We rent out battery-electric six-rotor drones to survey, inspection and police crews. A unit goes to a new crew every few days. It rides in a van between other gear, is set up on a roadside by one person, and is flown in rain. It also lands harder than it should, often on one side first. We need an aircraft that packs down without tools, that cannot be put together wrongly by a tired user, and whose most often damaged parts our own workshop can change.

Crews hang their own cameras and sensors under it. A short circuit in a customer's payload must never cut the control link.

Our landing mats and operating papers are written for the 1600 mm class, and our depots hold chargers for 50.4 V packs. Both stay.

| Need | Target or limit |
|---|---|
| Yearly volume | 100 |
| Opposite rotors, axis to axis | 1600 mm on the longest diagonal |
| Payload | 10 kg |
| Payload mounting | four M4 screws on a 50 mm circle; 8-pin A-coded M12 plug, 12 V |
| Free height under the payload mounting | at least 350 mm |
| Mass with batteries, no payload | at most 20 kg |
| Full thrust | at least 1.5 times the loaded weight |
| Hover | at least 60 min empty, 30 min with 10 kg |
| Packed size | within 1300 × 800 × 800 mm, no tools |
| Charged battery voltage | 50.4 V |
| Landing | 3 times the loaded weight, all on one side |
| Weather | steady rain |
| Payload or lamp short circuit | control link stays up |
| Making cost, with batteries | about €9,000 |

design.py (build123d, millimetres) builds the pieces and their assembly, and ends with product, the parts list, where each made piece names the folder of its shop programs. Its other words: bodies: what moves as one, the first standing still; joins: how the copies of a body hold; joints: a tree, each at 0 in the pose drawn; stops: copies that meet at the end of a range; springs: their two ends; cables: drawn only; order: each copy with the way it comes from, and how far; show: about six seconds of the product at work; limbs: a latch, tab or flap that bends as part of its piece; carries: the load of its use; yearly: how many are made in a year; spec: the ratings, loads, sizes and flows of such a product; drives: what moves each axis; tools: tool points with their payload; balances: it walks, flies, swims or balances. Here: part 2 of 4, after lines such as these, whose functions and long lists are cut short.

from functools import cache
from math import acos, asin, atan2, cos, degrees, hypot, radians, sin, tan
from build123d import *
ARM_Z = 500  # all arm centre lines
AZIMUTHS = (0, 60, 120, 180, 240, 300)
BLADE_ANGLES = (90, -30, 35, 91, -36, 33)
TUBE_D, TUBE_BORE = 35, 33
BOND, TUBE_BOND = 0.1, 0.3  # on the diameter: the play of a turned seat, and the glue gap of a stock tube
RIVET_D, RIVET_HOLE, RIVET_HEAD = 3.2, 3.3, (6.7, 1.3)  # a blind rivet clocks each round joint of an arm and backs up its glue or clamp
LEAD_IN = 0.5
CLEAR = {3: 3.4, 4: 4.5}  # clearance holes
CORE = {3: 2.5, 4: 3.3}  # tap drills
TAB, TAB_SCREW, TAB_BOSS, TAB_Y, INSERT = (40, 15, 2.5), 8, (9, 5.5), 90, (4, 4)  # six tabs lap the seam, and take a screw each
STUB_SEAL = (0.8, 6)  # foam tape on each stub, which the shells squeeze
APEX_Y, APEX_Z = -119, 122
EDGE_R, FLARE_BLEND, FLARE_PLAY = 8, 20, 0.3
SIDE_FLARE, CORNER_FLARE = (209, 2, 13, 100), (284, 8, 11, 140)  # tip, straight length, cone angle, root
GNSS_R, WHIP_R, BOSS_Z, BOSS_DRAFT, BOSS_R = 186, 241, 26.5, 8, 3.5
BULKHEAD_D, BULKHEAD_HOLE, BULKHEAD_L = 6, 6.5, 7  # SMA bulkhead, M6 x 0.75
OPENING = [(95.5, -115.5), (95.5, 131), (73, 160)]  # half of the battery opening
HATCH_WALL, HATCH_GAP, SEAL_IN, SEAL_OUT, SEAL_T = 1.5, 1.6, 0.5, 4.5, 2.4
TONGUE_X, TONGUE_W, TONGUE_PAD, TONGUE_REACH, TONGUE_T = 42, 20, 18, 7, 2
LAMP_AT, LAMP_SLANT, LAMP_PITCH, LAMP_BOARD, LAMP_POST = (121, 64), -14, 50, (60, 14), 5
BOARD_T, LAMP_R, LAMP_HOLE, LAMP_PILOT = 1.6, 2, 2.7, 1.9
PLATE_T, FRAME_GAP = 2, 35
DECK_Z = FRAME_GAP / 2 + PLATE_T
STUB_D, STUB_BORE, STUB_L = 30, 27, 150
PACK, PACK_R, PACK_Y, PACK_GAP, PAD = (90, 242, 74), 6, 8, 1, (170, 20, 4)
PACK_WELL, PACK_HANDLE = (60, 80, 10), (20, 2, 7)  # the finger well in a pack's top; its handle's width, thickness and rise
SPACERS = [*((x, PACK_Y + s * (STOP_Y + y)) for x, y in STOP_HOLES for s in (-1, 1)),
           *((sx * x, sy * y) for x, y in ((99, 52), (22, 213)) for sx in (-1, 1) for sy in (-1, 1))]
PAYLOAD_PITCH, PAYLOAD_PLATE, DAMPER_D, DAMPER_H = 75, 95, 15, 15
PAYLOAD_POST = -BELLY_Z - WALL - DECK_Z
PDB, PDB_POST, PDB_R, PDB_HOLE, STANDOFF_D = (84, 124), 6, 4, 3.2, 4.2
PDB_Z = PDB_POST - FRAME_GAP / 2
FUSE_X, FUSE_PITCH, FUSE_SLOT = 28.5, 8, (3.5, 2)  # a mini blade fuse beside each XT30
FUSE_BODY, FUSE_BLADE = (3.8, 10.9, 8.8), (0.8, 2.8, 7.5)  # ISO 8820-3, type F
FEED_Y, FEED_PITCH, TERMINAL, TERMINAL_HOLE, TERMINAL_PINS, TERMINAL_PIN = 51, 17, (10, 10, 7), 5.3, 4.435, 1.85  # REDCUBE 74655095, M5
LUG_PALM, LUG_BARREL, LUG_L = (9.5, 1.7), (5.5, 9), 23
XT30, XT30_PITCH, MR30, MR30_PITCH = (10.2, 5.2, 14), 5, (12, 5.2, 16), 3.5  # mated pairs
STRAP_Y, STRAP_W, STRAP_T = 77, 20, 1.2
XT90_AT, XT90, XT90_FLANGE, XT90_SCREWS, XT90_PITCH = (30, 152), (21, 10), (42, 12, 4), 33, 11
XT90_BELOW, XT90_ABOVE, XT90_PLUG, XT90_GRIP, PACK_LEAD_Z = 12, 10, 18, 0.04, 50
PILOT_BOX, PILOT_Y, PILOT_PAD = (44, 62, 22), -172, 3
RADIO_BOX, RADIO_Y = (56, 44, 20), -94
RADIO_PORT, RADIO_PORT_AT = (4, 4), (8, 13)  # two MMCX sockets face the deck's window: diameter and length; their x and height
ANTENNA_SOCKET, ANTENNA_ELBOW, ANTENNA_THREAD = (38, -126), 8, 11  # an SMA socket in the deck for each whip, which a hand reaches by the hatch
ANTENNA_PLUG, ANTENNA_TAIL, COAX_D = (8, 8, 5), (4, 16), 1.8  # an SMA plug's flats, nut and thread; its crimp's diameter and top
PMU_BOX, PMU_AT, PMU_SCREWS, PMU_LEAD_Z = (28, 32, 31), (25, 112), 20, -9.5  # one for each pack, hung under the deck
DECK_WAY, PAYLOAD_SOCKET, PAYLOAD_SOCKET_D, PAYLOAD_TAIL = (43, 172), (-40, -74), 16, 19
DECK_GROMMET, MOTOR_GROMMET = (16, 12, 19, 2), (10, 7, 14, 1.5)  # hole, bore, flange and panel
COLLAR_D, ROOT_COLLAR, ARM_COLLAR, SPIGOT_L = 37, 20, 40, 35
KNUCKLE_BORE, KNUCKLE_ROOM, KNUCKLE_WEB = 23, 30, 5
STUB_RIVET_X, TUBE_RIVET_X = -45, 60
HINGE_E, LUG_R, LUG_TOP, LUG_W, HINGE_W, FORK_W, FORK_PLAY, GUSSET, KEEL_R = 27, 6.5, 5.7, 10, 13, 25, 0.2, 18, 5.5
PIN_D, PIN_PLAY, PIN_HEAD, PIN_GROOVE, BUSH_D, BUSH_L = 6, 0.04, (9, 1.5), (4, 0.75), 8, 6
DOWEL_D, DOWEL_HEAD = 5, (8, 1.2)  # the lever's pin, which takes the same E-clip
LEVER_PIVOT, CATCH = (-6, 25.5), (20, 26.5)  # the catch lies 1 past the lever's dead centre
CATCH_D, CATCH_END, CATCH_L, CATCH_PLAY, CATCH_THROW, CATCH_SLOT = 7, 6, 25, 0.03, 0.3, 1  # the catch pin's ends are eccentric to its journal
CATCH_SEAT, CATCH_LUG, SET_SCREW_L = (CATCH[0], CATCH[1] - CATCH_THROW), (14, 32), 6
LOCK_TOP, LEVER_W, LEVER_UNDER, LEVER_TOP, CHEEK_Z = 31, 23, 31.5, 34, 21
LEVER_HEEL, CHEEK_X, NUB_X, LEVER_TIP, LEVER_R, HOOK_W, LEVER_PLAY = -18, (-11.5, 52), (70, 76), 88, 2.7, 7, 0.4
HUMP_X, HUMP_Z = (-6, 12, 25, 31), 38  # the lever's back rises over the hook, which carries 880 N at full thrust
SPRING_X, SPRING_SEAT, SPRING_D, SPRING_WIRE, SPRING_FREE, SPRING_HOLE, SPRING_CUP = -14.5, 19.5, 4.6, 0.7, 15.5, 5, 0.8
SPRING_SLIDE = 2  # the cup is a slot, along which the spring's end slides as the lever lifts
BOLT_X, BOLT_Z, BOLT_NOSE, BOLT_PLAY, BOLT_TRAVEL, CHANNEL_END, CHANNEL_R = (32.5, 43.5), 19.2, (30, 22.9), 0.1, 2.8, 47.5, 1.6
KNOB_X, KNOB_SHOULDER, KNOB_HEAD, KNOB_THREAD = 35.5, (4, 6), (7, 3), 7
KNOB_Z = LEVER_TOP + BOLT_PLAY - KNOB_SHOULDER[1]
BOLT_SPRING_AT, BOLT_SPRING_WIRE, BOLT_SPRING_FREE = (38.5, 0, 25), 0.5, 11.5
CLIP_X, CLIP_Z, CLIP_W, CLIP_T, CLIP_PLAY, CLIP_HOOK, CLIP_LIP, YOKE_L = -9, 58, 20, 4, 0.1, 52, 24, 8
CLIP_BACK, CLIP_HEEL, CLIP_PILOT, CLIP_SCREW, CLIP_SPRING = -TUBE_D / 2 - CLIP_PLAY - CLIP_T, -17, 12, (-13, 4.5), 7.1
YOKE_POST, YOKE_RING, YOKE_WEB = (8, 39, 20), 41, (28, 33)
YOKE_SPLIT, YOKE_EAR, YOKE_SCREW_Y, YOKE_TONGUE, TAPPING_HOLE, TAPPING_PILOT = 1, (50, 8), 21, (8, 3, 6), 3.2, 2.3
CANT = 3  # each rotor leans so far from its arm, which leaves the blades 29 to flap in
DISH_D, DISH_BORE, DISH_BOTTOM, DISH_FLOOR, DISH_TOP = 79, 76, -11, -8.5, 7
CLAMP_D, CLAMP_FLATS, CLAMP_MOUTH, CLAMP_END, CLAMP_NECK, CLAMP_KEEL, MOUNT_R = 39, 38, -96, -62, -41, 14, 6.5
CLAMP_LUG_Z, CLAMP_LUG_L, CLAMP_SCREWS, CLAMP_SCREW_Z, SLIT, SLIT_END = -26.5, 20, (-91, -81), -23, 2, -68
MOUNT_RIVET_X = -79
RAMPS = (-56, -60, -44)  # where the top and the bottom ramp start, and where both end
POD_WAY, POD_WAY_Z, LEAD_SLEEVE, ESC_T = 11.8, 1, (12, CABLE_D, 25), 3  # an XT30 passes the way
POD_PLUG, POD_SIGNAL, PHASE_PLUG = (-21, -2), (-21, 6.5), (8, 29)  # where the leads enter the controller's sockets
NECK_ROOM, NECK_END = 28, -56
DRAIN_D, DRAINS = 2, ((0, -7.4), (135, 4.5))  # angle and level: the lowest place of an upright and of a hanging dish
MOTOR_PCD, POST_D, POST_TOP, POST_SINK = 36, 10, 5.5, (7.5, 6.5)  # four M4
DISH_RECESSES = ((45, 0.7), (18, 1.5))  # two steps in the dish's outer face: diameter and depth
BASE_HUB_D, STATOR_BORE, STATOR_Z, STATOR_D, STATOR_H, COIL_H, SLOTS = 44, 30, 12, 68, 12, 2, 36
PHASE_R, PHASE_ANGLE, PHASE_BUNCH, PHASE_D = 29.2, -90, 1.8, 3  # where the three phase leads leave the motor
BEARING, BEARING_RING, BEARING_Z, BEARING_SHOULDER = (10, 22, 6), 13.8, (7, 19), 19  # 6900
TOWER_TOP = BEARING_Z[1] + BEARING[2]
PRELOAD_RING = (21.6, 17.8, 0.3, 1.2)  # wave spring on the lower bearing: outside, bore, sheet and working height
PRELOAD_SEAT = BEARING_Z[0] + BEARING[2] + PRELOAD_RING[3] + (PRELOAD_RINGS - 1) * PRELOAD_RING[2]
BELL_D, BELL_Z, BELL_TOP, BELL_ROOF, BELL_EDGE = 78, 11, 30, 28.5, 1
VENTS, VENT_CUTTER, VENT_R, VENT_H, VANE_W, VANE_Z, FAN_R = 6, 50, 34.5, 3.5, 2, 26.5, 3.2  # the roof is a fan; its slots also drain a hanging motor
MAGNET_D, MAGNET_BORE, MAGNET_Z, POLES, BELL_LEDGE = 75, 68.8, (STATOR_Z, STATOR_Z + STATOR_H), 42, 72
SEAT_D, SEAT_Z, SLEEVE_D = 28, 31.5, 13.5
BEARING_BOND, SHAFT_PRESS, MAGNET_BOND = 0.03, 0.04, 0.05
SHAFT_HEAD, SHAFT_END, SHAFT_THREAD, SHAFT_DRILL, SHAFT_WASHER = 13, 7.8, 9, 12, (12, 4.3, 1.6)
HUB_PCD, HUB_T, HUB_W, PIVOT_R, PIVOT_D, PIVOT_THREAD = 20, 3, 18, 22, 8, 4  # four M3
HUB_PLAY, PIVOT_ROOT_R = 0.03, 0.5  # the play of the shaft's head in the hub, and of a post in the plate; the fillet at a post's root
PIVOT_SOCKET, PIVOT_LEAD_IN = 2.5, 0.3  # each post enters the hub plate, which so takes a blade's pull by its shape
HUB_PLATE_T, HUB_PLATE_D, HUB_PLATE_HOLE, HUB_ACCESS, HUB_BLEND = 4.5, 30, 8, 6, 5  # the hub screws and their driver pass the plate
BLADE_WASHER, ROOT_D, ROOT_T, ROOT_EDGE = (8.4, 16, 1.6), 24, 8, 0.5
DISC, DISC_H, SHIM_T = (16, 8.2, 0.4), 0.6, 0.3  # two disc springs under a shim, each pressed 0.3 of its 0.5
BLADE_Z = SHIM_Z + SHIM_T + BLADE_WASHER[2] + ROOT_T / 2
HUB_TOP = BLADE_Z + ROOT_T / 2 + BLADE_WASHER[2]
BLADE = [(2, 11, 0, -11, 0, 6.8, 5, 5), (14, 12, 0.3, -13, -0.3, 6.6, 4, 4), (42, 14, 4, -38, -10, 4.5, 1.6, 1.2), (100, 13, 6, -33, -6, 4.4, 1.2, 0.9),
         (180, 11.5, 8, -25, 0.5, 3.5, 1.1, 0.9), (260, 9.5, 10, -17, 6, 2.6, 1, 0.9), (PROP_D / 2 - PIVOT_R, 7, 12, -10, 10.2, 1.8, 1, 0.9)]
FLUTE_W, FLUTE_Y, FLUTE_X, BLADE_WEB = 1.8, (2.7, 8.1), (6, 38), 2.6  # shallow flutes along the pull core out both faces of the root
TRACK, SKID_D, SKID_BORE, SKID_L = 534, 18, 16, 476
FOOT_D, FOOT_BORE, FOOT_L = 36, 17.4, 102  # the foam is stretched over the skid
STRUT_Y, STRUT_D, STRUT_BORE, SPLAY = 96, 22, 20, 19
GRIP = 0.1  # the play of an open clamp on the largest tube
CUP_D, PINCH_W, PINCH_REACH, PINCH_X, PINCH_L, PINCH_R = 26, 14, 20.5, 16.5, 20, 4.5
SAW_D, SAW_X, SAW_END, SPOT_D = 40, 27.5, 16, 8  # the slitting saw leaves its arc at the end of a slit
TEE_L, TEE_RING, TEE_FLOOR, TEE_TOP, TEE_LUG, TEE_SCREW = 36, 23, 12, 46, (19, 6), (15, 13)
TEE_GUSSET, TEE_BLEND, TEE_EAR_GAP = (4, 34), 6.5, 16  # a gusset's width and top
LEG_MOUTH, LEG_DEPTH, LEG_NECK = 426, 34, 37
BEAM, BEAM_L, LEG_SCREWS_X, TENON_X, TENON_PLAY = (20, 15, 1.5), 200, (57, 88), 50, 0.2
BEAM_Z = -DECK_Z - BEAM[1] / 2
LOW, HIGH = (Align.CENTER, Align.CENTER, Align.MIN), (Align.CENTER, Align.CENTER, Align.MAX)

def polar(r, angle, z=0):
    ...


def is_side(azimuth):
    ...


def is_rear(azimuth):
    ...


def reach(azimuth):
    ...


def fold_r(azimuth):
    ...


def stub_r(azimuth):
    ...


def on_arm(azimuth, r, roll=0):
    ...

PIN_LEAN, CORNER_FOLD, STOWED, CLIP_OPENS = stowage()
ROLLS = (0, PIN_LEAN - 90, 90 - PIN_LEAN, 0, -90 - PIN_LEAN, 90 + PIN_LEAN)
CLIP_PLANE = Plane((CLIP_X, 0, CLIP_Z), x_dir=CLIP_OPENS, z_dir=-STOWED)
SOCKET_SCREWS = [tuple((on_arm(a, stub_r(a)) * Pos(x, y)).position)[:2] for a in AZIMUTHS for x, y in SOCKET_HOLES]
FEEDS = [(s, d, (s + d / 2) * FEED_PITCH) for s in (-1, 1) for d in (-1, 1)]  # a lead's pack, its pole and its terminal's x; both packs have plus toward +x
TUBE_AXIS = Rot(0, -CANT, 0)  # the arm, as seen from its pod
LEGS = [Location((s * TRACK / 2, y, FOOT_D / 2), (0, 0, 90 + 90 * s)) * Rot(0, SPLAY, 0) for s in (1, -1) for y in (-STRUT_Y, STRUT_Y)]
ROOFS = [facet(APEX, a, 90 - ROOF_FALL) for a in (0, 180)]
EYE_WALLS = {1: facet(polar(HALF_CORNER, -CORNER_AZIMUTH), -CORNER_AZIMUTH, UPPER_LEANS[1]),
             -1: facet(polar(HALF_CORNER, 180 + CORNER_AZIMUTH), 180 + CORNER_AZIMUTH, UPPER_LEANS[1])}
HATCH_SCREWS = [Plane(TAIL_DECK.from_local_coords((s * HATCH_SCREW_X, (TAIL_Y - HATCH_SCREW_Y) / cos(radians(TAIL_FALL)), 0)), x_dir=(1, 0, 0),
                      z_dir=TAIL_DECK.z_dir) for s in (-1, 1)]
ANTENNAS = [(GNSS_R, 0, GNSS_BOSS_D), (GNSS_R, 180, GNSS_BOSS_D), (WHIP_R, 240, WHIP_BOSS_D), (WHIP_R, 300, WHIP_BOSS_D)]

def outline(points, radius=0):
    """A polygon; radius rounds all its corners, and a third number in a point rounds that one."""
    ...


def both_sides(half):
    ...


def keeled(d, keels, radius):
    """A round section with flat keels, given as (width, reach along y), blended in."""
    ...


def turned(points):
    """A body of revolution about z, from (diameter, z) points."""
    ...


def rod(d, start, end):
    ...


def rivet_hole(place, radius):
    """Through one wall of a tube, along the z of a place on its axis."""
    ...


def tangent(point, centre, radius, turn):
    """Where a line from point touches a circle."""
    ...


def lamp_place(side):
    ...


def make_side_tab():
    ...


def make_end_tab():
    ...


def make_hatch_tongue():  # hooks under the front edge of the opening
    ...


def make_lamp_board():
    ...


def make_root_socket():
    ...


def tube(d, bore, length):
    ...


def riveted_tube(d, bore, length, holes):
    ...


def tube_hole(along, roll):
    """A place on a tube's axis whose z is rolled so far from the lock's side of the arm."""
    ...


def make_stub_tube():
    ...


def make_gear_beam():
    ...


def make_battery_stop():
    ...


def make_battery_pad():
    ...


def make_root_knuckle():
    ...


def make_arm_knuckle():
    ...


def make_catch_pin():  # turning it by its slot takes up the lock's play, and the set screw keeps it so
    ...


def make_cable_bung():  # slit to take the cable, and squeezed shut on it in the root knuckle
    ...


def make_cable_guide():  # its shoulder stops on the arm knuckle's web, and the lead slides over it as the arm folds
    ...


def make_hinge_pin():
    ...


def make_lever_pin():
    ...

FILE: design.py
def make_lock_lever():
    r, hook, (rise, crest, fall, foot) = LEVER_R, CATCH[0] + CATCH_END / 2, HUMP_X
    side = [(LEVER_HEEL, LEVER_UNDER), (CHEEK_X[0], LEVER_UNDER, r), (CHEEK_X[0], CHEEK_Z, 4), (hook - HOOK_W, CHEEK_Z, 1), (hook - HOOK_W, CATCH[1]),
            (hook, CATCH[1]), (hook, CHEEK_Z + 0.6), (hook + 1, CHEEK_Z), (CHEEK_X[1] - 2, CHEEK_Z, 2), (CHEEK_X[1], LEVER_UNDER, r),
            (NUB_X[0] - 1, LEVER_UNDER, r), (NUB_X[0], TUBE_D / 2, 1.5), (NUB_X[1], TUBE_D / 2, 1.5), (NUB_X[1] + 1, LEVER_UNDER, r),
            (LEVER_TIP - 5, LEVER_UNDER, 4), (LEVER_TIP + 1, LEVER_UNDER + 3, 0.8), (LEVER_TIP, LEVER_TOP + 2.6, 0.8),
            (LEVER_TIP - 6, LEVER_TOP, 6), (foot, LEVER_TOP, r), (fall, HUMP_Z, 6), (crest, HUMP_Z, 20), (rise, LEVER_TOP, 20), (LEVER_HEEL, LEVER_TOP, 1.5)]
    with BuildPart() as lever:
        with BuildSketch(Plane.XZ):
            add(outline(side))
            with Locations((hook - HOOK_W / 2, CATCH[1])):
                Circle(HOOK_W / 2, mode=Mode.SUBTRACT)
            with Locations(LEVER_PIVOT):
                Circle(DOWEL_D / 2, mode=Mode.SUBTRACT)
        extrude(amount=LEVER_W / 2, both=True)
        with BuildSketch(), Locations((CHANNEL_END, 0)):  # it straddles both lugs and guides the safety bolt
            RectangleRounded(LEVER_TIP, LUG_W + LEVER_PLAY, CHANNEL_R, align=(Align.MAX, Align.CENTER))
        extrude(amount=LEVER_UNDER, mode=Mode.SUBTRACT)
        with BuildSketch(), Locations((KNOB_X + BOLT_TRAVEL / 2, 0)):  # the slot's ends stop the bolt
            RectangleRounded(KNOB_SHOULDER[0] + BOLT_TRAVEL, KNOB_SHOULDER[0] + BOLT_PLAY, KNOB_SHOULDER[0] / 2)
        extrude(amount=LEVER_TOP, mode=Mode.SUBTRACT)
        with BuildSketch(Plane.XY.offset(LEVER_UNDER)), Locations((SPRING_X + SPRING_SLIDE / 2, 0)):  # the spring's cup
            SlotCenterToCenter(SPRING_SLIDE, SPRING_HOLE)
        extrude(amount=SPRING_CUP, mode=Mode.SUBTRACT)
    return lever.part


def make_lever_spring():
    return tube(SPRING_D, SPRING_D - 2 * SPRING_WIRE, LEVER_UNDER + SPRING_CUP - SPRING_SEAT)


def make_safety_bolt():  # the ramp under its nose lets the lever snap shut; a thumb on the knob draws it back
    (front, back), (tip, ledge), top = BOLT_X, BOLT_NOSE, LEVER_UNDER - BOLT_PLAY
    with BuildPart() as bolt:
        extrude(Plane.XZ * outline([(tip, ledge), (tip, ledge - 0.8), (front, BOLT_Z), (back, BOLT_Z), (back, top), (front, top), (front, ledge)]),
                amount=LUG_W / 2, both=True)
        with Locations((KNOB_X, 0, KNOB_Z)):
            Hole(1.5)
            Cylinder(KNOB_SHOULDER[0] / 2, KNOB_SHOULDER[1], align=LOW, mode=Mode.SUBTRACT)
        add(rod(SPRING_HOLE, BOLT_SPRING_AT, (back, *BOLT_SPRING_AT[1:])), mode=Mode.SUBTRACT)
    return bolt.part


def make_bolt_spring():
    return tube(SPRING_D, SPRING_D - 2 * BOLT_SPRING_WIRE, CHANNEL_END - BOLT_SPRING_AT[0])


def make_arm_clip():  # about 40 N pull a tube out of its jaw, three times what the stowed arm weighs there
    inner, outer = TUBE_D / 2 + CLIP_PLAY, -CLIP_BACK
    hook, heel = tuple(polar(inner, CLIP_HOOK))[:2], (CLIP_BACK, CLIP_HEEL)
    with BuildPart() as clip:
        with BuildSketch():
            Circle(outer)
            add(outline([(0, outer), hook, (CLIP_LIP, inner), (CLIP_LIP, inner + 3)]))  # the lip leads the tube in
            add(outline([(0, 0), (CLIP_BACK, 0), heel, tangent(heel, (0, 0), outer, 1)]))
            Circle(inner, mode=Mode.SUBTRACT)
            add(outline([(-3, 0), (-3, -2 * outer), (2 * outer, -2 * outer), (2 * outer, inner), (CLIP_LIP, inner), hook]), mode=Mode.SUBTRACT)
        extrude(amount=CLIP_W / 2, both=True)
        for z in (-CLIP_SCREW[1], CLIP_SCREW[1]):  # pilot holes
            add(rod(TAPPING_PILOT, (CLIP_BACK, CLIP_SCREW[0], z), (CLIP_BACK + CLIP_PILOT, CLIP_SCREW[0], z)), mode=Mode.SUBTRACT)
    return clip.part


def make_left_clip_yoke():  # two of them clamp on a side stub, and come off again to free the shells
    back, middle, corner = -ROOT_COLLAR - YOKE_L, -ROOT_COLLAR - YOKE_L / 2, (YOKE_WEB[0] / 2, YOKE_WEB[1])
    with BuildPart() as post:
        with Locations(CLIP_PLANE):
            with Locations((CLIP_BACK, -3, 0)):
                Box(*YOKE_POST, align=(Align.MAX, Align.MAX, Align.CENTER))
            with Locations(*[(CLIP_BACK, CLIP_SCREW[0], s * CLIP_SCREW[1]) for s in (-1, 1)]):
                Cylinder(TAPPING_HOLE / 2, 3 * YOKE_POST[0], rotation=(0, 90, 0), mode=Mode.SUBTRACT)
    with BuildPart() as yoke:
        with BuildSketch(Plane.YZ.offset(back)):
            Circle(YOKE_RING / 2)
            add(outline(both_sides([tangent(corner, (0, 0), YOKE_RING / 2, -1), corner])))
            RectangleRounded(YOKE_EAR[0], 2 * YOKE_EAR[1], 1)
        extrude(amount=YOKE_L)
        add(post.part)
        add(rod(STUB_D + GRIP, (2 * back, 0, 0), (0, 0, 0)), mode=Mode.SUBTRACT)
        add(rod(COLLAR_D + 1, (2 * back, 0, 0), (back, 0, 0)), mode=Mode.SUBTRACT)  # clears the shells
        split(bisect_by=Plane.YZ.offset(-ROOT_COLLAR), keep=Keep.BOTTOM)
        with Locations((-ROOT_COLLAR, 0, 0)), GridLocations(0, TUBE_D + BOND + YOKE_TONGUE[1], 1, 2):  # clocked by the knuckle's flats
            Box(*YOKE_TONGUE, align=(Align.MIN, Align.CENTER, Align.MIN))
        split(bisect_by=Plane.XY.offset(YOKE_SPLIT / 2), keep=Keep.TOP)
        for d, y, start in ((TAPPING_PILOT, -YOKE_SCREW_Y, 0), (TAPPING_HOLE, YOKE_SCREW_Y, 0), (2 * TAPPING_HOLE, YOKE_SCREW_Y, YOKE_EAR[1])):
            add(rod(d, (middle, y, start), (middle, y, YOKE_WEB[1])), mode=Mode.SUBTRACT)
    return yoke.part


def make_right_clip_yoke():
    left = make_left_clip_yoke()
    with BuildPart() as yoke:
        add(left)
        mirror(about=Plane.XZ, mode=Mode.REPLACE)
    return yoke.part


def arm_tube(k, rolls):
    """Drilled for the knuckle's rivet, and for the motor mount's at each roll that such an arm has."""
    start = fold_r(AZIMUTHS[k]) + ARM_COLLAR
    to_rotor = reach(AZIMUTHS[k]) - start
    return riveted_tube(TUBE_D, TUBE_BORE, to_rotor + CLAMP_END,
                        [tube_hole(TUBE_RIVET_X - ARM_COLLAR, 0), *(tube_hole(to_rotor + MOUNT_RIVET_X, -roll) for roll in rolls)])


def make_side_arm_tube():
    return arm_tube(0, ROLLS[:1])


def make_corner_arm_tube():
    return arm_tube(1, ROLLS[4:])


# ---- Motor pod
def make_motor_mount():
    half, lug_end, (top_ramp, low_ramp, flat), bore = CLAMP_D / 2, CLAMP_MOUTH + CLAMP_LUG_L, RAMPS, TUBE_D + GRIP
    low, top = ([(x, z / cos(radians(CANT)) - x * tan(radians(CANT))) for x in (flat, CLAMP_NECK)] for z in (DISH_BOTTOM, DISH_TOP))  # flush with the dish
    side = [(CLAMP_MOUTH, half), (CLAMP_MOUTH, CLAMP_LUG_Z, 2), (lug_end, CLAMP_LUG_Z, 2), (lug_end + 7, -half, MOUNT_R), (low_ramp, -half, 4),
            (*low[0], MOUNT_R), low[1], top[1], (*top[0], MOUNT_R), (top_ramp, half, 4)]
    with BuildPart() as clamp:  # about the tube's axis
        extrude(Plane.YZ.offset(CLAMP_MOUTH) * keeled(CLAMP_D, [(CLAMP_KEEL, CLAMP_LUG_Z - 1), (CLAMP_KEEL, CLAMP_D)], MOUNT_R),
                amount=CLAMP_NECK - CLAMP_MOUTH, dir=(1, 0, 0))
        extrude(Plane.XZ * outline(side), amount=CLAMP_FLATS / 2, both=True, mode=Mode.INTERSECT)  # with a flat along each side
        add(Rot(0, 90, 0) * turned([(0, CLAMP_MOUTH), (bore + 2 * LEAD_IN, CLAMP_MOUTH), (bore, CLAMP_MOUTH + LEAD_IN), (bore, CLAMP_END), (0, CLAMP_END)]),
            mode=Mode.SUBTRACT)
        add([rod(NECK_ROOM, (CLAMP_END, 0, 0), (NECK_END, 0, 0)), rivet_hole(Pos(MOUNT_RIVET_X, 0, 0), half)], mode=Mode.SUBTRACT)
        with BuildSketch():  # the slit
            SlotCenterPoint(((CLAMP_MOUTH - SLIT + SLIT_END) / 2, 0), (SLIT_END, 0), SLIT)
        extrude(amount=CLAMP_LUG_Z, mode=Mode.SUBTRACT)
        for x in CLAMP_SCREWS:
            for d, start, end in ((3, -half, 0), (CLEAR[3], 0, half), (6, CLAMP_KEEL / 2, half)):
                add(rod(d, (x, start, CLAMP_SCREW_Z), (x, end, CLAMP_SCREW_Z)), mode=Mode.SUBTRACT)
    with BuildPart() as mount:
        with BuildSketch(Plane.XY.offset(DISH_BOTTOM)) as dish:
            Circle(DISH_D / 2)
            Rectangle(-flat, CLAMP_FLATS, align=(Align.MAX, Align.CENTER))
            fillet(dish.vertices().filter_by(lambda v: CLAMP_NECK + 1 < v.X < 0), MOUNT_R)
        extrude(amount=DISH_TOP - DISH_BOTTOM)
        split(bisect_by=Plane(TUBE_AXIS * Plane.YZ.offset(CLAMP_NECK).location), keep=Keep.TOP)
        add(TUBE_AXIS * clamp.part)
        with Locations((0, 0, DISH_FLOOR)):  # the speed controller's room
            Cylinder(DISH_BORE / 2, DISH_TOP - DISH_FLOOR, align=LOW, mode=Mode.SUBTRACT)
        with Locations((0, 0, DISH_BOTTOM)):
            with PolarLocations(MOTOR_PCD / 2, 4, 45):
                Cylinder(POST_D / 2, POST_TOP - DISH_BOTTOM, align=LOW)
                Cylinder(CLEAR[4] / 2, POST_TOP - DISH_BOTTOM, align=LOW, mode=Mode.SUBTRACT)
                Cylinder(POST_SINK[0] / 2, POST_SINK[1], align=LOW, mode=Mode.SUBTRACT)
            for d, depth in DISH_RECESSES:
                Cylinder(d / 2, depth, align=LOW, mode=Mode.SUBTRACT)
        add(TUBE_AXIS * rod(POD_WAY, (CLAMP_END, 0, POD_WAY_Z), (-DISH_BORE / 2 + 4, 0, POD_WAY_Z)), mode=Mode.SUBTRACT)
        add([rod(DRAIN_D, polar(DISH_BORE / 2 - 1, angle, z), polar(DISH_D, angle, z)) for angle, z in DRAINS], mode=Mode.SUBTRACT)
    return mount.part


def base_outside():
    seat = STATOR_BORE - 0.05
    return [(seat - 2 * LEAD_IN, TOWER_TOP), (seat, TOWER_TOP - LEAD_IN), (seat, STATOR_Z), (BASE_HUB_D, STATOR_Z), (BASE_HUB_D, DISH_TOP),
            (DISH_BORE - BOND, DISH_TOP)]


def make_motor_base():  # seats for two 6900 bearings: the upper one is bonded in, the lower one slides against its wave springs
    d, high, low, pilot = BEARING[1] + BEARING_BOND, BEARING_Z[1], PRELOAD_SEAT, DISH_BORE - BOND
    with BuildPart() as base:
        add(turned([*base_outside(), (pilot, POST_TOP + LEAD_IN), (pilot - 2 * LEAD_IN, POST_TOP), (d + 2 * LEAD_IN, POST_TOP), (d, POST_TOP + LEAD_IN),
                    (d, low), (BEARING_SHOULDER, low), (BEARING_SHOULDER, high), (d, high), (d, TOWER_TOP - LEAD_IN), (d + 2 * LEAD_IN, TOWER_TOP)]))
        with PolarLocations(MOTOR_PCD / 2, 4, 45):
            Hole(2)
        with Locations(polar(PHASE_R, PHASE_ANGLE)):
            Hole(MOTOR_GROMMET[0] / 2)
    return base.part


def fan_room():
    """The hollows between the vanes of the bell's roof."""
    with BuildSketch() as room:
        Circle(BELL_LEDGE / 2)
        Circle(SEAT_D / 2, mode=Mode.SUBTRACT)
        with PolarLocations(BELL_D / 4, VENTS, 180 / VENTS):
            Rectangle(BELL_D / 2, VANE_W, mode=Mode.SUBTRACT)
        fillet(room.vertices(), FAN_R)
    return room.sketch


def make_motor_bell():
    bore, room = BEARING[0], MAGNET_D + MAGNET_BOND
    with BuildPart() as bell:
        add(turned([(bore, TOWER_TOP), (SLEEVE_D, TOWER_TOP), (SLEEVE_D, VANE_Z), (BELL_LEDGE, VANE_Z), (BELL_LEDGE, MAGNET_Z[1]), (room, MAGNET_Z[1]),
                    (room, BELL_Z + LEAD_IN), (room + 2 * LEAD_IN, BELL_Z), (BELL_D, BELL_Z), (BELL_D, BELL_TOP - BELL_EDGE),
                    (BELL_D - 2 * BELL_EDGE, BELL_TOP), (SEAT_D, BELL_TOP), (SEAT_D, SEAT_Z), (bore + 2 * LEAD_IN, SEAT_Z), (bore, SEAT_Z - LEAD_IN)]))
        with Locations((0, 0, BELL_ROOF)), PolarLocations(VENT_R + VENT_CUTTER / 2, VENTS):
            Cylinder(VENT_CUTTER / 2, VENT_H, align=HIGH, mode=Mode.SUBTRACT)
        extrude(Plane.XY.offset(VANE_Z) * fan_room(), amount=BELL_ROOF - VANE_Z, dir=(0, 0, 1), mode=Mode.SUBTRACT)
        with PolarLocations(HUB_PCD / 2, 4, 45):
            Hole(1.5)
    return bell.part


def shaft_profile():
    d, head, top = BEARING[0], SHAFT_HEAD - HUB_PLAY, SEAT_Z + HUB_T
    return [(d - 2 * LEAD_IN, SHAFT_END), (d, SHAFT_END + LEAD_IN), (d, TOWER_TOP), (d + SHAFT_PRESS, TOWER_TOP + LEAD_IN), (d + SHAFT_PRESS, SEAT_Z),
            (head, SEAT_Z), (head, top - LEAD_IN), (head - 2 * LEAD_IN, top)]


def make_motor_shaft():  # its head is the propeller hub's pilot, and the screw in its foot carries no torque
    with BuildPart() as shaft:
        add(turned([(0, SHAFT_END), *shaft_profile(), (0, SEAT_Z + HUB_T)]))
        with Locations((0, 0, SHAFT_END)):
            Cylinder(2, SHAFT_THREAD, align=LOW, mode=Mode.SUBTRACT)
            Cylinder(CORE[4] / 2, SHAFT_DRILL, align=LOW, mode=Mode.SUBTRACT)
    return shaft.part


def make_bearing_sleeve():  # between the inner rings
    return tube(SLEEVE_D, BEARING[0] + BOND, BEARING_Z[1] - BEARING_Z[0] - BEARING[2])


def hub_plan(middle):
    with BuildSketch() as plan:
        SlotCenterToCenter(2 * PIVOT_R, HUB_W)
        Circle(middle / 2)
        fillet(plan.vertices().filter_by(lambda v: abs(v.X) < middle / 2 and abs(v.Y) > 1), HUB_BLEND)
    return plan.sketch


def make_propeller_hub():
    post, top = (PIVOT_D - HUB_PLAY) / 2, HUB_TOP + PIVOT_SOCKET - SEAT_Z
    with BuildPart() as hub:
        extrude(hub_plan(SEAT_D), amount=HUB_T)
        with GridLocations(2 * PIVOT_R, 0, 2, 1):
            Cylinder(post, top, align=LOW)
        fillet(hub.edges().filter_by(GeomType.CIRCLE).filter_by(lambda edge: abs(edge.radius - post) < 1e-4).group_by(Axis.Z)[0], PIVOT_ROOT_R)
        chamfer(hub.edges().group_by(Axis.Z)[-1], LEAD_IN)
        with GridLocations(2 * PIVOT_R, 0, 2, 1):
            Hole(PIVOT_THREAD / 2)
        Hole(SHAFT_HEAD / 2)
        with PolarLocations(HUB_PCD / 2, 4, 45):
            Hole(CLEAR[3] / 2)
    return hub.part


def make_hub_plate():
    socket = turned([(0, 0), (PIVOT_D + 2 * PIVOT_LEAD_IN, 0), (PIVOT_D, PIVOT_LEAD_IN), (PIVOT_D, PIVOT_SOCKET), (0, PIVOT_SOCKET)])
    with BuildPart() as plate:
        extrude(hub_plan(HUB_PLATE_D), amount=HUB_PLATE_T)
        Hole(HUB_PLATE_HOLE / 2)
        with GridLocations(2 * PIVOT_R, 0, 2, 1):
            add(socket, mode=Mode.SUBTRACT)
            Hole(CLEAR[4] / 2)
        with PolarLocations(HUB_PCD / 2, 4, 45):
            Hole(HUB_ACCESS / 2)
    return plate.part


def aerofoil(hand, x, front_y, front_z, back_y, back_z, thick, front_land, back_land):
    """A section of a blade: a full back and a nearly flat face, between two narrow lands."""
    shape = [(0, 0), (0.06, 0.5), (0.3, 1), (0.65, 0.68), (1, 0)]
    belly = thick - (front_land + back_land) / 2
    share = 0.5 if front_land == back_land else 0.85
    skins = [[Vector(x, hand * (front_y + (back_y - front_y) * t),
                     front_z + (back_z - front_z) * t + up * ((front_land + (back_land - front_land) * t) / 2 + part * belly * f))
              for t, f in shape] for up, part in ((1, share), (-1, 1 - share))]
    top, bottom = (Edge.make_spline(points, parameters=[t ** 0.6 for t, _ in shape]) for points in skins)
    return Face(Wire([top, Edge.make_line(skins[0][-1], skins[1][-1]), bottom, Edge.make_line(skins[1][0], skins[0][0])]))


def root_flutes(hand):
    """Two start behind the pivot hole and one runs round it like a hairpin, so the ribs between them carry the blade's pull unbroken."""
    (near, far), (start, end) = FLUTE_Y, FLUTE_X
    with BuildPart() as flutes:
        with BuildSketch():
            with BuildLine() as hairpin:
                Line((end - FLUTE_W / 2, far), (0, far))
                ThreePointArc((0, far), (-far, 0), (0, -far))
                Line((0, -far), (end - FLUTE_W / 2, -far))
            SlotArc(hairpin.wire(), FLUTE_W)
            with Locations(((start + end) / 2, 0)), GridLocations(0, 2 * near, 1, 2):
                SlotOverall(end - start, FLUTE_W)
        extrude(amount=ROOT_T, both=True)
        loft([Face(Wire.make_polygon([(x, hand * y, z + up * BLADE_WEB / 2) for y, z, up in ((y0, z0, 1), (y1, z1, 1), (y1, z1, -1), (y0, z0, -1))]))
              for x, y0, z0, y1, z1, *_ in [(-ROOT_D, *BLADE[0][1:]), *BLADE[:3]]], ruled=True, mode=Mode.SUBTRACT)
    return flutes.part


@cache
def blade(hand):
    with BuildPart() as piece:
        Cylinder(ROOT_D / 2, ROOT_T, rotation=(0, 0, 180))
        fillet(piece.edges().filter_by(GeomType.CIRCLE), ROOT_EDGE)
        split(bisect_by=Plane.YZ.offset(0.2 - ROOT_D / 2))  # a land for the gate
        loft([aerofoil(hand, *row) for row in BLADE], ruled=True)
        Hole(PIVOT_D / 2 + 0.1)
        add(root_flutes(hand), mode=Mode.SUBTRACT)
    return piece.part


def make_anticlockwise_blade():
    return blade(1)


def make_clockwise_blade():
    return blade(-1)


# ---- Landing gear
def strut_clamp(mouth, way, depth):
    """What a strut's cup loses: its bore with a lead-in, the slit, and the holes of two pinch screws."""
    bore = STRUT_D + GRIP
    with BuildPart() as slit:
        with BuildSketch(Plane.XZ):
            SlotCenterPoint((SAW_X, mouth), (SAW_X, mouth + way * SAW_END), SAW_D)
        extrude(amount=SLIT / 2, both=True)
    cuts = [turned([(0, mouth), (bore + 2 * LEAD_IN, mouth), (bore, mouth + way * LEAD_IN), (bore, mouth + way * depth), (0, mouth + way * depth)]),
            slit.solid()]
    for z in pinch_screws(mouth, way):
        cuts += [rod(3, (PINCH_X, -PINCH_W / 2 - 1, z), (PINCH_X, 0, z)), rod(CLEAR[3], (PINCH_X, 0, z), (PINCH_X, PINCH_W / 2 + 1, z))]
    return cuts


def pinch_screws(mouth, way):
    return [mouth + way * PINCH_L / 4, mouth + way * PINCH_L * 3 / 4]


def cup_section():
    return Rot(0, 0, -90) * keeled(CUP_D, [(PINCH_W, PINCH_REACH + 1)], PINCH_R)

def make_skid_tee():
    half, (lug, high), low, (web, web_top) = CUP_D / 2, TEE_LUG, TEE_TOP - PINCH_L, TEE_GUSSET
    shoulder = tangent((-half, TEE_FLOOR), (0, 0), TEE_RING / 2, 1)
    with BuildSketch(Plane.XZ) as ring:
        Circle(TEE_RING / 2)
        Rectangle(lug, 2 * high, align=(Align.MIN, Align.CENTER))
        fillet(ring.vertices().filter_by(lambda v: v.Y < 0 and 0 < v.X < lug - 1), PINCH_R)
    with BuildSketch(Plane.XZ) as middle:
        add(outline([(0, 0), shoulder, (-half, TEE_FLOOR), (half, TEE_FLOOR), (half, high, PINCH_R), (lug, high), (lug, 0)]))
    with BuildSketch(Plane.XZ) as ends:
        Circle(TEE_RING / 2)
        Rectangle(lug, high, align=(Align.MIN, Align.MIN))
        Rectangle(web, web_top, align=(Align.CENTER, Align.MIN))
        fillet(ends.vertices().filter_by(lambda v: v.Y > 1 and hypot(v.X, v.Y) < TEE_RING / 2 + 0.01), PINCH_R)
    with BuildSketch(Plane.XY.offset(TEE_FLOOR)) as cup:
        add([cup_section(), keeled(CUP_D, [(web, TEE_L), (web, -TEE_L)], TEE_BLEND)])
        Rectangle(2 * CUP_D, CUP_D, mode=Mode.INTERSECT)
    with BuildPart() as tee:
        extrude(cup.sketch, amount=TEE_TOP - TEE_FLOOR, dir=(0, 0, 1))
        extrude(Plane.XZ * outline([(-CUP_D, 0), (half, 0), (half, low - 7.5, PINCH_R), (PINCH_REACH, low, 2), (PINCH_REACH, TEE_TOP), (-CUP_D, TEE_TOP)]),
                amount=CUP_D, both=True, mode=Mode.INTERSECT)
        extrude(middle.sketch, amount=half, both=True)
        for sketch in (ring, ends):
            extrude(sketch.sketch, amount=TEE_L / 2, both=True)
        extrude(Plane.YZ * outline(both_sides([(TEE_L / 2, -TEE_RING), (TEE_L / 2, TEE_FLOOR), (half, web_top), (half, TEE_TOP)])), amount=CUP_D, both=True,
                mode=Mode.INTERSECT)  # the gussets' slopes
        with Locations((half, 0, 0)):  # parts the lug into two ears
            Box(lug, TEE_EAR_GAP, 2 * TEE_FLOOR, align=(Align.MIN, Align.CENTER, Align.CENTER), mode=Mode.SUBTRACT)
        with BuildSketch(Plane.XZ):
            Circle(SKID_D / 2 + GRIP / 2)
            Rectangle(2 * lug, SLIT, align=(Align.MIN, Align.CENTER))
        extrude(amount=TEE_L, both=True, mode=Mode.SUBTRACT)
        add(strut_clamp(TEE_TOP, -1, TEE_TOP - TEE_FLOOR), mode=Mode.SUBTRACT)
        for y in (-TEE_SCREW[1], TEE_SCREW[1]):
            for d, start, end in ((3, -TEE_FLOOR, 0), (CLEAR[3], 0, high), (SPOT_D, high, TEE_FLOOR)):
                add(rod(d, (TEE_SCREW[0], y, start), (TEE_SCREW[0], y, end)), mode=Mode.SUBTRACT)
    return tee.part


def from_frame(x, z):
    """A point of the frame, x from the middle and z from the arm plane, in the side view of a leg socket."""
    p = ((LEGS[0] * Pos(0, 0, LEG_MOUTH)).inverse() * Pos(x, -STRUT_Y, ARM_Z + z)).position
    return p.X, p.Z


def leg_screw_axis(x):
    (x0, z0), (x1, z1) = from_frame(x, BEAM_Z + BEAM[1] / 2), from_frame(x, BEAM_Z - BEAM[1] / 2)
    return (x0, 0, z0), (x1, 0, z1)


def make_leg_socket():
    half, tenon_w, tenon_h = CUP_D / 2, BEAM[0] - 2 * BEAM[2] - TENON_PLAY, BEAM[1] - 2 * BEAM[2] - TENON_PLAY
    top, low = BEAM_Z + tenon_h / 2, BEAM_Z - tenon_h / 2
    neck = [(-half, LEG_NECK), (half, LEG_NECK), (*from_frame(BEAM_L / 2 + 2.5, low), 3.2), from_frame(TENON_X + 1, low), from_frame(TENON_X, low + 1),
            from_frame(TENON_X, top - 1),
            from_frame(TENON_X + 1, top), (*from_frame(BEAM_L / 2 + 9, top), 4), (-half, LEG_NECK + 10, 8)]
    with BuildPart() as socket:
        extrude(cup_section(), amount=LEG_NECK, dir=(0, 0, 1))
        extrude(Plane.XZ * outline([(-CUP_D, 0), (PINCH_REACH, 0), (PINCH_REACH, PINCH_L, 2), (half, PINCH_L + 7.5, PINCH_R), (half, LEG_NECK),
                                    (-CUP_D, LEG_NECK)]), amount=CUP_D, both=True, mode=Mode.INTERSECT)
        extrude(Plane.XZ * outline(neck), amount=tenon_w / 2, both=True)
        add(strut_clamp(0, 1, LEG_DEPTH), mode=Mode.SUBTRACT)
        add([rod(4, *leg_screw_axis(x)) for x in LEG_SCREWS_X], mode=Mode.SUBTRACT)
    return socket.part


def make_strut():
    return tube(STRUT_D, STRUT_BORE, LEG_MOUTH + LEG_DEPTH - TEE_FLOOR)


def make_skid():
    return tube(SKID_D, SKID_BORE, SKID_L)


def make_foot_sleeve():
    return tube(FOOT_D, FOOT_BORE, FOOT_L)


# ---- Bought parts
HEADS = {"ISO4762": {3: (5.5, 3), 4: (7, 4)}, "ISO7380": {3: (5.7, 1.65), 4: (7.6, 2.2), 5: (9.5, 2.75)}}


def screw(standard, d, length):
    head, high = HEADS[standard][d]
    crown = [(head, 0.9 * high), (0.9 * head, high)] if standard == "ISO4762" else [(head, 0.15 * high), (0.9 * head, 0.45 * high), (0.45 * head, high)]
    with BuildPart() as piece:
        add(turned([(0, -length), (0.77 * d, -length), (d, 0.12 * d - length), (d, 0), (head, 0), *crown, (0, high)]))
        with BuildSketch(Plane.XY.offset(high)):
            RegularPolygon((0.4 if standard == "ISO4762" else 0.31) * d, 6, major_radius=False)
        extrude(amount=-0.55 * high, mode=Mode.SUBTRACT)
    return piece.part


def nut(d, flats, high):
    with BuildPart() as piece:
        with BuildSketch():
            RegularPolygon(flats / 2, 6, major_radius=False)
        extrude(amount=high)
        Hole(d / 2)
    return piece.part


def revolved(points):
    with BuildPart() as piece:
        add(turned(points))
    return piece.part


def tapping_screw(d, length, head, high):
    return revolved([(0, -length), (0.2 * d, -length), (d, 0.8 * d - length), (d, 0), (head, 0), (head, 0.55 * high), (0.65 * head, high), (0, high)])


def grommet(hole, bore, flange, panel):
    return revolved([(bore, -2), (flange - 1, -2), (flange, 0), (hole, 0), (hole, panel), (flange, panel), (flange - 1, panel + 2), (bore, panel + 2)])


def make_set_screw():
    with BuildPart() as piece:
        add(turned([(0, -SET_SCREW_L), (2.3, -SET_SCREW_L), (3, 0.35 - SET_SCREW_L), (3, 0), (0, 0)]))
        with BuildSketch():
            RegularPolygon(0.75, 6, major_radius=False)
        extrude(amount=-2.3, mode=Mode.SUBTRACT)
    return piece.part


def make_hatch_nut():
    return revolved([(4, 0), (14, 0), (14, 1), (7, 1), (7, 7), (5, 8), (0, 8), (0, 6.5), (4, 6.5)])


def rivet(grip):
    """A blind rivet as set; its mandrel is drawn as part of it."""
    head, high = RIVET_HEAD
    return revolved([(0, high), (0.5 * head, high), (head, 0.35 * high), (head, 0), (RIVET_D, 0), (RIVET_D, -grip), (1.4 * RIVET_D, -grip - 0.3),
                     (1.4 * RIVET_D, -grip - 2), (0.8 * RIVET_D, -grip - 4.4), (0, -grip - 4.4)])


def e_clip(groove, outside, thick):
    gap = 0.42 * groove
    with BuildPart() as clip:
        with BuildSketch():
            Circle(outside / 2)
            Circle(groove / 2, mode=Mode.SUBTRACT)
            Polygon((0, -gap), (0.3 * groove, -gap), (1.25 * groove, -0.6 * groove), (1.25 * groove, 0.6 * groove), (0.3 * groove, gap), (0, gap), align=None,
                    mode=Mode.SUBTRACT)
        extrude(amount=thick)
    return clip.part


def make_tab_insert():
    return revolved([(3, 0), (INSERT[0], 0), (INSERT[0], -INSERT[1]), (3, -INSERT[1])])


def bearing_ring(d):
    wide = BEARING[2]
    return revolved([(d, 0), (BEARING_RING, 0), (BEARING_RING, wide / 3), (BEARING_RING + 2, wide / 2), (BEARING_RING, 2 * wide / 3), (BEARING_RING, wide),
                     (d, wide)])


def make_bolt_knob():
    (d, long), (head, high) = KNOB_SHOULDER, KNOB_HEAD
    with BuildPart() as knob:
        add(turned([(0, -KNOB_THREAD), (2.4, -KNOB_THREAD), (3, 0.3 - KNOB_THREAD), (3, -1.5), (2.2, -1.5), (2.2, 0), (d, 0), (d, long), (head, long),
                    (head, long + high - 0.3), (head - 0.6, long + high), (0, long + high)]))
        with BuildSketch(Plane.XY.offset(long + high)):
            RegularPolygon(1, 6, major_radius=False)
        extrude(amount=-high / 2, mode=Mode.SUBTRACT)
    return knob.part


def make_disc_spring():  # as pressed
    outside, bore, thick = DISC
    return revolved([(outside, 0), (outside, thick), (bore, DISC_H), (bore, DISC_H - thick)])


def make_bearing_spring():  # three waves, as pressed
    outside, bore, thick, high = PRELOAD_RING
    edges = [Edge.make_spline([polar(d / 2, a, (high - thick) * (1 + cos(radians(3 * a))) / 2) for a in range(0, 360, 10)], periodic=True)
             for d in (bore, outside)]
    with BuildPart() as spring:
        extrude(Face.make_surface_from_curves(*edges), amount=thick, dir=(0, 0, 1))
    return spring.part


def make_stator():
    coil_in, coil_out = BASE_HUB_D / 2 + 2, STATOR_D / 2 - 1.5
    with BuildPart() as stator:
        add(turned([(STATOR_BORE, 0), (2 * coil_in, 0), (2 * coil_in + 3, -COIL_H), (2 * coil_out - 3, -COIL_H), (2 * coil_out, 0), (STATOR_D, 0),
                    (STATOR_D, STATOR_H), (2 * coil_out, STATOR_H), (2 * coil_out - 3, STATOR_H + COIL_H), (2 * coil_in + 3, STATOR_H + COIL_H),
                    (2 * coil_in, STATOR_H), (STATOR_BORE, STATOR_H)]))
        with PolarLocations(STATOR_D / 2, SLOTS, 180 / SLOTS):  # the cooling air passes between the coils
            Box(STATOR_D - 2 * coil_in - 4, 1.2, 3 * STATOR_H, mode=Mode.SUBTRACT)
    return stator.part


def make_magnet_ring():
    with BuildPart() as ring:
        with BuildSketch():
            Circle(MAGNET_D / 2)
            Circle(MAGNET_BORE / 2, mode=Mode.SUBTRACT)
            with PolarLocations(MAGNET_BORE / 2, POLES):
                Rectangle(3.6, 0.9, mode=Mode.SUBTRACT)
        extrude(amount=MAGNET_Z[1] - MAGNET_Z[0])
    return ring.part


def make_speed_controller():
    with BuildPart() as esc:
        with BuildSketch():  # heat spreader and board
            Circle(DISH_BORE / 2 - 2)
            with PolarLocations(MOTOR_PCD / 2, 4, 45):
                Circle(POST_D / 2 + 0.5, mode=Mode.SUBTRACT)
        extrude(amount=ESC_T)
        with Locations((0, 0, ESC_T)):
            with Locations(*[Rot(0, 0, s * a) * Pos(29, 0) for s in (-1, 1) for a in (20, 38, 56)]):  # six MOSFETs
                Box(6, 5, 1, align=LOW)
            with Locations((0, -13, 0)):
                Box(9, 9, 1.4, align=LOW)
            with Locations(Location((13, 0, 3.6), (0, 90, 0)), Location((0, 13, 3.6), (90, 0, 0))):  # capacitors, lying
                Cylinder(4, 16)
            with Locations(POD_SIGNAL):  # the signal pair's socket
                Box(4, 5, 4.2, align=(Align.MIN, Align.CENTER, Align.MIN))
    return esc.part


def make_gnss_antenna():
    return revolved([(0, -BULKHEAD_L), (BULKHEAD_D, -BULKHEAD_L), (BULKHEAD_D, 0), (21, 0), (24, 2), (24, 14), (22.5, 15.5), (22.5, 54), (24, 54), (24, 56),
                     (23, 56.5), (0, 56.5)])


def make_whip_antenna():
    return revolved([(0, -BULKHEAD_L), (BULKHEAD_D, -BULKHEAD_L), (BULKHEAD_D, 0), (15, 0), (15, 10), (13, 12), (9, 12), (9, 48), (11, 49), (11, 55), (9, 56.5),
                     (0, 56.5)])


def make_antenna_socket():  # its elbow lies under the deck
    with BuildPart() as socket:
        Box(ANTENNA_ELBOW, ANTENNA_ELBOW, ANTENNA_ELBOW, align=HIGH)
        Cylinder(BULKHEAD_D / 2, ANTENNA_THREAD, align=LOW)
    return socket.part


def make_antenna_plug():  # its coupling nut and its body are drawn as one
    (flats, high, grip), (d, top) = ANTENNA_PLUG, ANTENNA_TAIL
    with BuildPart() as plug:
        with BuildSketch():
            RegularPolygon(flats / 2, 6, major_radius=False)
        extrude(amount=high)
        Cylinder(d / 2, top, align=LOW)
        Cylinder(BULKHEAD_D / 2, grip, align=LOW, mode=Mode.SUBTRACT)
    return plug.part


def unit(size, ports=()):
    """A cased unit with rounded corners, and sockets (x, y, width along x, width along y) half-way up."""
    with BuildPart() as case:
        Box(*size, align=LOW)
        fillet(case.edges().filter_by(Axis.Z), 3)
        chamfer(case.edges().group_by(Axis.Z)[-1], 1)
        for x, y, dx, dy in ports:
            with Locations((x, y, size[2] / 2)):
                Box(dx, dy, 5, mode=Mode.SUBTRACT)
    return case.part


def make_flight_controller():
    return unit(PILOT_BOX, [(s * PILOT_BOX[0] / 2, y, 2, 14) for s in (-1, 1) for y in (-18, 0, 18)])


def make_radio():
    with BuildPart() as radio:
        add(unit(RADIO_BOX))
        with Locations((0, 0, RADIO_BOX[2])), GridLocations(5, 0, 7, 1):  # cooling fins
            Box(2.5, 2 * RADIO_BOX[1], 3, align=HIGH, mode=Mode.SUBTRACT)
        with Locations(*[(s * RADIO_PORT_AT[0], RADIO_BOX[1] / 2, RADIO_PORT_AT[1]) for s in (-1, 1)]):
            Cylinder(RADIO_PORT[0] / 2, 2 * RADIO_PORT[1], rotation=(90, 0, 0))
    return radio.part


def make_power_module():  # both leads of a pack pass through it; two threads in its top
    with BuildPart() as module:
        add(unit(PMU_BOX))
        with GridLocations(0, PMU_SCREWS, 1, 2):
            Cylinder(1.5, 6, align=LOW, mode=Mode.SUBTRACT)
    return module.part


def make_battery():
    (wide, thick, rise), span = PACK_HANDLE, PACK_WELL[1] / 2
    with BuildPart() as pack:
        Box(*PACK, align=LOW)
        fillet(pack.edges().filter_by(Axis.Y), PACK_R)
        with BuildSketch(Plane.XY.offset(PACK[2])):
            RectangleRounded(*PACK_WELL[:2], 8)
        extrude(amount=-PACK_WELL[2], mode=Mode.SUBTRACT)
        with BuildSketch(Plane.YZ.shift_origin((0, 0, PACK[2]))):  # the webbing handle, over the well
            add(outline([(span + 12, 0), (span - 2, rise + thick, 10), (2 - span, rise + thick, 10), (-span - 12, 0), (-span - 8, 0), (3 - span, rise, 8),
                         (span - 3, rise, 8), (span + 8, 0)]))
        extrude(amount=wide / 2, both=True)
    return pack.part


def make_battery_strap():
    wide, top, low = 2 * PACK[0] + PACK_GAP, PAD[2] + PACK[2], -PLATE_T
    with BuildPart() as strap:
        with BuildSketch(Plane.XZ):
            corners = (1, low - STRAP_T, STRAP_T), (1, top + STRAP_T, PACK_R + STRAP_T), (-1, top + STRAP_T, PACK_R + STRAP_T), (-1, low - STRAP_T, STRAP_T)
            add(outline([(s * (wide / 2 + STRAP_T), z, r) for s, z, r in corners]))
            add(outline([(s * wide / 2, z, r) for s, z, r in ((1, low, 0), (1, top, PACK_R), (-1, top, PACK_R), (-1, low, 0))]), mode=Mode.SUBTRACT)
        extrude(amount=STRAP_W / 2, both=True)
    return strap.part


def make_battery_socket():  # its flange, with two brass nuts, lies under the deck
    with BuildPart() as socket:
        with BuildSketch(Plane.XY.offset(-PLATE_T)):
            RectangleRounded(*XT90_FLANGE[:2], 4)
            with GridLocations(XT90_SCREWS, 0, 2, 1):
                Circle(1.5, mode=Mode.SUBTRACT)
        extrude(amount=-XT90_FLANGE[2])
        with BuildSketch(Plane.XY.offset(-XT90_BELOW)):
            RectangleRounded(*XT90, 2)
        extrude(amount=XT90_BELOW + XT90_ABOVE)
        with Locations((0, 0, XT90_ABOVE)):
            Box(XT90[0] - 3, XT90[1] - 3, 9, align=HIGH, mode=Mode.SUBTRACT)
    return socket.part


def make_battery_plug():
    with BuildPart() as plug:
        with BuildSketch():
            RectangleRounded(*XT90, 2)
        extrude(amount=XT90_PLUG)
        Box(XT90[0] - 3 + XT90_GRIP, XT90[1] - 3 + XT90_GRIP, 8.5, align=HIGH)
    return plug.part


def keyed_plug(size):
    """Socket and plug, mated along z; the two corners toward -y are cut as the key, which on an XT30 is the minus end."""
    x, y = size[1] / 2, size[0] / 2
    with BuildPart() as plug:
        extrude(outline([(-x, y), (x, y), (x, 1.5 - y), (x - 1.5, -y), (1.5 - x, -y), (-x, 1.5 - y)]), amount=size[2], dir=(0, 0, 1))
    return plug.part


def make_arm_fuse():
    with BuildPart() as fuse:
        Box(*FUSE_BODY, align=LOW)
        with GridLocations(0, FUSE_PITCH, 1, 2):
            Box(*FUSE_BLADE, align=HIGH)
    return fuse.part


def make_feed_terminal():  # its eight solder pins are not drawn
    with BuildPart() as terminal:
        Box(*TERMINAL, align=LOW)
        Hole(2.5)
    return terminal.part


def make_feed_lug():  # its barrel points along y
    (wide, thick), (d, long) = LUG_PALM, LUG_BARREL
    with BuildPart() as lug:
        with BuildSketch():
            Circle(wide / 2)
            Polygon((wide / 2, 0), (d / 2, LUG_L - wide / 2 - long + 1), (-d / 2, LUG_L - wide / 2 - long + 1), (-wide / 2, 0), align=None)
            Circle(TERMINAL_HOLE / 2, mode=Mode.SUBTRACT)
        extrude(amount=thick)
        add(rod(d, (0, LUG_L - wide / 2 - long, d / 2), (0, LUG_L - wide / 2, d / 2)))
    return lug.part


def make_damper():
    with BuildPart() as damper:
        add(turned([(0, 10), (4, 10), (4, 0), (DAMPER_D, 0), (DAMPER_D, -DAMPER_H), (4, -DAMPER_H), (4, 4.5 - DAMPER_H), (0, 4.5 - DAMPER_H)]))
    return damper.part


def make_thumb_screw():
    with BuildPart() as piece:
        add(turned([(0, -10), (3.2, -10), (4, -9.6), (4, 0), (8, 0), (8, 6), (16, 6), (16, 9.5), (0, 9.5)]))
        with Locations((0, 0, 7.75)), PolarLocations(8, 24):
            Box(0.7, 0.7, 3.5, rotation=(0, 0, 45), mode=Mode.SUBTRACT)
    return piece.part


def make_payload_socket():  # M12, A-coded, 8 pins; shell, insert and contacts are drawn as one
    return revolved([(0, -3.5), (8.4, -3.5), (8.4, 5), (12, 5), (12, -4), (19.2, -4), (20, -3.6), (20, 0), (PAYLOAD_SOCKET_D, 0), (PAYLOAD_SOCKET_D, 15), (7, 15),
                     (7, PAYLOAD_TAIL), (0, PAYLOAD_TAIL)])


def block(size):
    with BuildPart() as piece:
        Box(*size, align=LOW)
    return piece.part


# ---- Where the copies go
FRAME = Pos(0, 0, ARM_Z)
OVER = Rot(180, 0, 0)
ALONG_X, ALONG_Y = Rot(0, 90, 0), Rot(-90, 0, 0)  # turn a piece's z to that axis
STUBS = [on_arm(a, stub_r(a)) for a in AZIMUTHS]
FOLDS = [on_arm(a, fold_r(a), roll) for a, roll in zip(AZIMUTHS, ROLLS)]
CLAMPS = [on_arm(a, reach(a), 180 * is_rear(a)) for a in AZIMUTHS]  # the rear motors hang under their arms
PODS = [clamp * TUBE_AXIS.inverse() for clamp in CLAMPS]
ROTORS = [pod * Rot(0, 0, a - angle if is_rear(a) else angle - a) for pod, a, angle in zip(PODS, AZIMUTHS, BLADE_ANGLES)]
PIVOTS = [rotor * Rot(0, 0, turn) * Pos(PIVOT_R, 0, 0) for rotor in ROTORS for turn in (0, 180)]
BLADES = [pivot * Pos(0, 0, BLADE_Z) * Rot(180 * is_rear(AZIMUTHS[n // 2]), 0, 0) for n, pivot in enumerate(PIVOTS)]  # always the right way up
SOCKETS = [leg * Pos(0, 0, LEG_MOUTH) for leg in LEGS]
SKIDS = [Pos(s * TRACK / 2, 0, FOOT_D / 2) * ALONG_Y for s in (1, -1)]
LAMPS = {side: FRAME * Location(wall) * lamp_place(side) * Pos(0, 0, -LAMP_POST - BOARD_T) for side, wall in EYE_WALLS.items()}
TONGUES = [FRAME * Location(Plane(roof.from_local_coords((s * (OPENING[0][1] - APEX_Y), -TONGUE_X, HATCH_GAP)), x_dir=(0, 1, 0),
                                  z_dir=roof.z_dir)) * Rot(0, 0, -90) for s, roof in zip((1, -1), ROOFS)]
MASTS = [FRAME * Pos(polar(r, a, BOSS_Z)) for r, a, _ in ANTENNAS]
CLIP_SEATS = {hand: Location(Plane(CLIP_PLANE.origin, x_dir=(CLIP_OPENS.X, hand * CLIP_OPENS.Y, CLIP_OPENS.Z),
                                   z_dir=(-hand * STOWED.X, -STOWED.Y, -hand * STOWED.Z))) for hand in (1, -1)}
HANDS = {5: 1, 1: 1, 4: -1, 2: -1}  # the corner arms, and the side on which each stows
YOKES = {k: FOLDS[0 if hand > 0 else 3] * Rot(180 * is_rear(AZIMUTHS[k]), 0, 0) for k, hand in HANDS.items()}
CLIPS = {k: YOKES[k] * CLIP_SEATS[hand] for k, hand in HANDS.items()}
LATCHES = [FRAME * Location(seat) for seat in HATCH_SCREWS]
ANTENNA_PLUG_Z = FRAME_GAP / 2 + ANTENNA_THREAD - ANTENNA_PLUG[2]
PDB_TOP, ESC_TOP = PDB_Z + BOARD_T, DISH_FLOOR + ESC_T
TERMINALS, LUG_Z, POD_PLUG_Z = [(x, FEED_Y) for *_, x in FEEDS], PDB_TOP + TERMINAL[2], ESC_TOP + XT30[1] / 2
FLARE_TIPS = [on_arm(a, (SIDE_FLARE if is_side(a) else CORNER_FLARE)[0] - FLARE_PLAY) for a in AZIMUTHS]
PINCH_LEVELS = pinch_screws(TEE_TOP, -1) + pinch_screws(LEG_MOUTH, 1)
CLIP_HEADS = [Pos(CLIP_BACK - YOKE_POST[0], CLIP_SCREW[0], s * CLIP_SCREW[1]) * Rot(0, -90, 0) for s in (-1, 1)]


def at(points, z, turn=Location()):
    return [FRAME * Pos(x, y, z) * turn for x, y in points]


def around(place, pcd, z, turn=Location()):
    return [place * Pos(polar(pcd / 2, 45 + 90 * n, z)) * turn for n in range(4)]


SCREWS_BELOW, SCREWS_ABOVE = at([*SOCKET_SCREWS, *SPACERS], -DECK_Z, OVER), at([*SOCKET_SCREWS, *SPACERS[4:]], DECK_Z)

if __name__ == "__main__":
    root_socket, stub_tube, gear_beam, leg_socket, skid_tee = make_root_socket(), make_stub_tube(), make_gear_beam(), make_leg_socket(), make_skid_tee()
    root_knuckle, arm_knuckle = make_root_knuckle(), make_arm_knuckle()
    hinge_pin, lock_lever, lever_pin, lever_spring = make_hinge_pin(), make_lock_lever(), make_lever_pin(), make_lever_spring()
    safety_bolt, bolt_spring, bolt_knob, cable_guide = make_safety_bolt(), make_bolt_spring(), make_bolt_knob(), make_cable_guide()
    side_tab, end_tab, insert, stub_seal = make_side_tab(), make_end_tab(), make_tab_insert(), tube(STUB_D + 2 * STUB_SEAL[0], STUB_D, STUB_SEAL[1])
    socket_rivet, stub_rivet = rivet((FRAME_GAP - STUB_BORE) / 2), rivet((STUB_D - KNUCKLE_BORE) / 2)
    tube_rivet, mount_rivet = rivet((TUBE_D - KNUCKLE_ROOM) / 2), rivet((CLAMP_D - TUBE_BORE) / 2)
    side_tube, corner_tube, strut, skid, foot = make_side_arm_tube(), make_corner_arm_tube(), make_strut(), make_skid(), make_foot_sleeve()
    motor_mount, motor_base, bell, shaft, sleeve = make_motor_mount(), make_motor_base(), make_motor_bell(), make_motor_shaft(), make_bearing_sleeve()
    hub, hub_plate, anticlockwise, clockwise = make_propeller_hub(), make_hub_plate(), make_anticlockwise_blade(), make_clockwise_blade()
    tongue, lamp_board, battery_stop, battery_pad = make_hatch_tongue(), make_lamp_board(), make_battery_stop(), make_battery_pad()
    stator, magnets, controller, gnss_antenna, whip = make_stator(), make_magnet_ring(), make_speed_controller(), make_gnss_antenna(), make_whip_antenna()
    battery, strap, power_module, terminal, lug = make_battery(), make_battery_strap(), make_power_module(), make_feed_terminal(), make_feed_lug()
    battery_socket, battery_plug, power_plug, phase_plug = make_battery_socket(), make_battery_plug(), keyed_plug(XT30), keyed_plug(MR30)
    inner_ring, outer_ring = bearing_ring(BEARING[0]), bearing_ring(BEARING[1])
    bush, blade_washer, shaft_washer = tube(BUSH_D, PIN_D, BUSH_L), tube(BLADE_WASHER[1], BLADE_WASHER[0], BLADE_WASHER[2]), tube(*SHAFT_WASHER)
    spacer, payload_post, standoff = tube(8, 4, FRAME_GAP), tube(8, 4, PAYLOAD_POST), tube(STANDOFF_D, 3, PLATE_T + PDB_POST)
    pin_clip, damper, lamp_screw = e_clip(PIN_GROOVE[0], 9, 0.7), make_damper(), tapping_screw(2.2, 6.5, 4.2, 1.8)
    arm_clip, clip_screw, lead_sleeve = make_arm_clip(), tapping_screw(2.9, 16, 5.5, 2.4), tube(*LEAD_SLEEVE)
    catch_pin, set_screw, bung, left_yoke, right_yoke = make_catch_pin(), make_set_screw(), make_cable_bung(), make_left_clip_yoke(), make_right_clip_yoke()
    disc_spring, shim, bearing_spring = make_disc_spring(), tube(*DISC[:2], SHIM_T), make_bearing_spring()
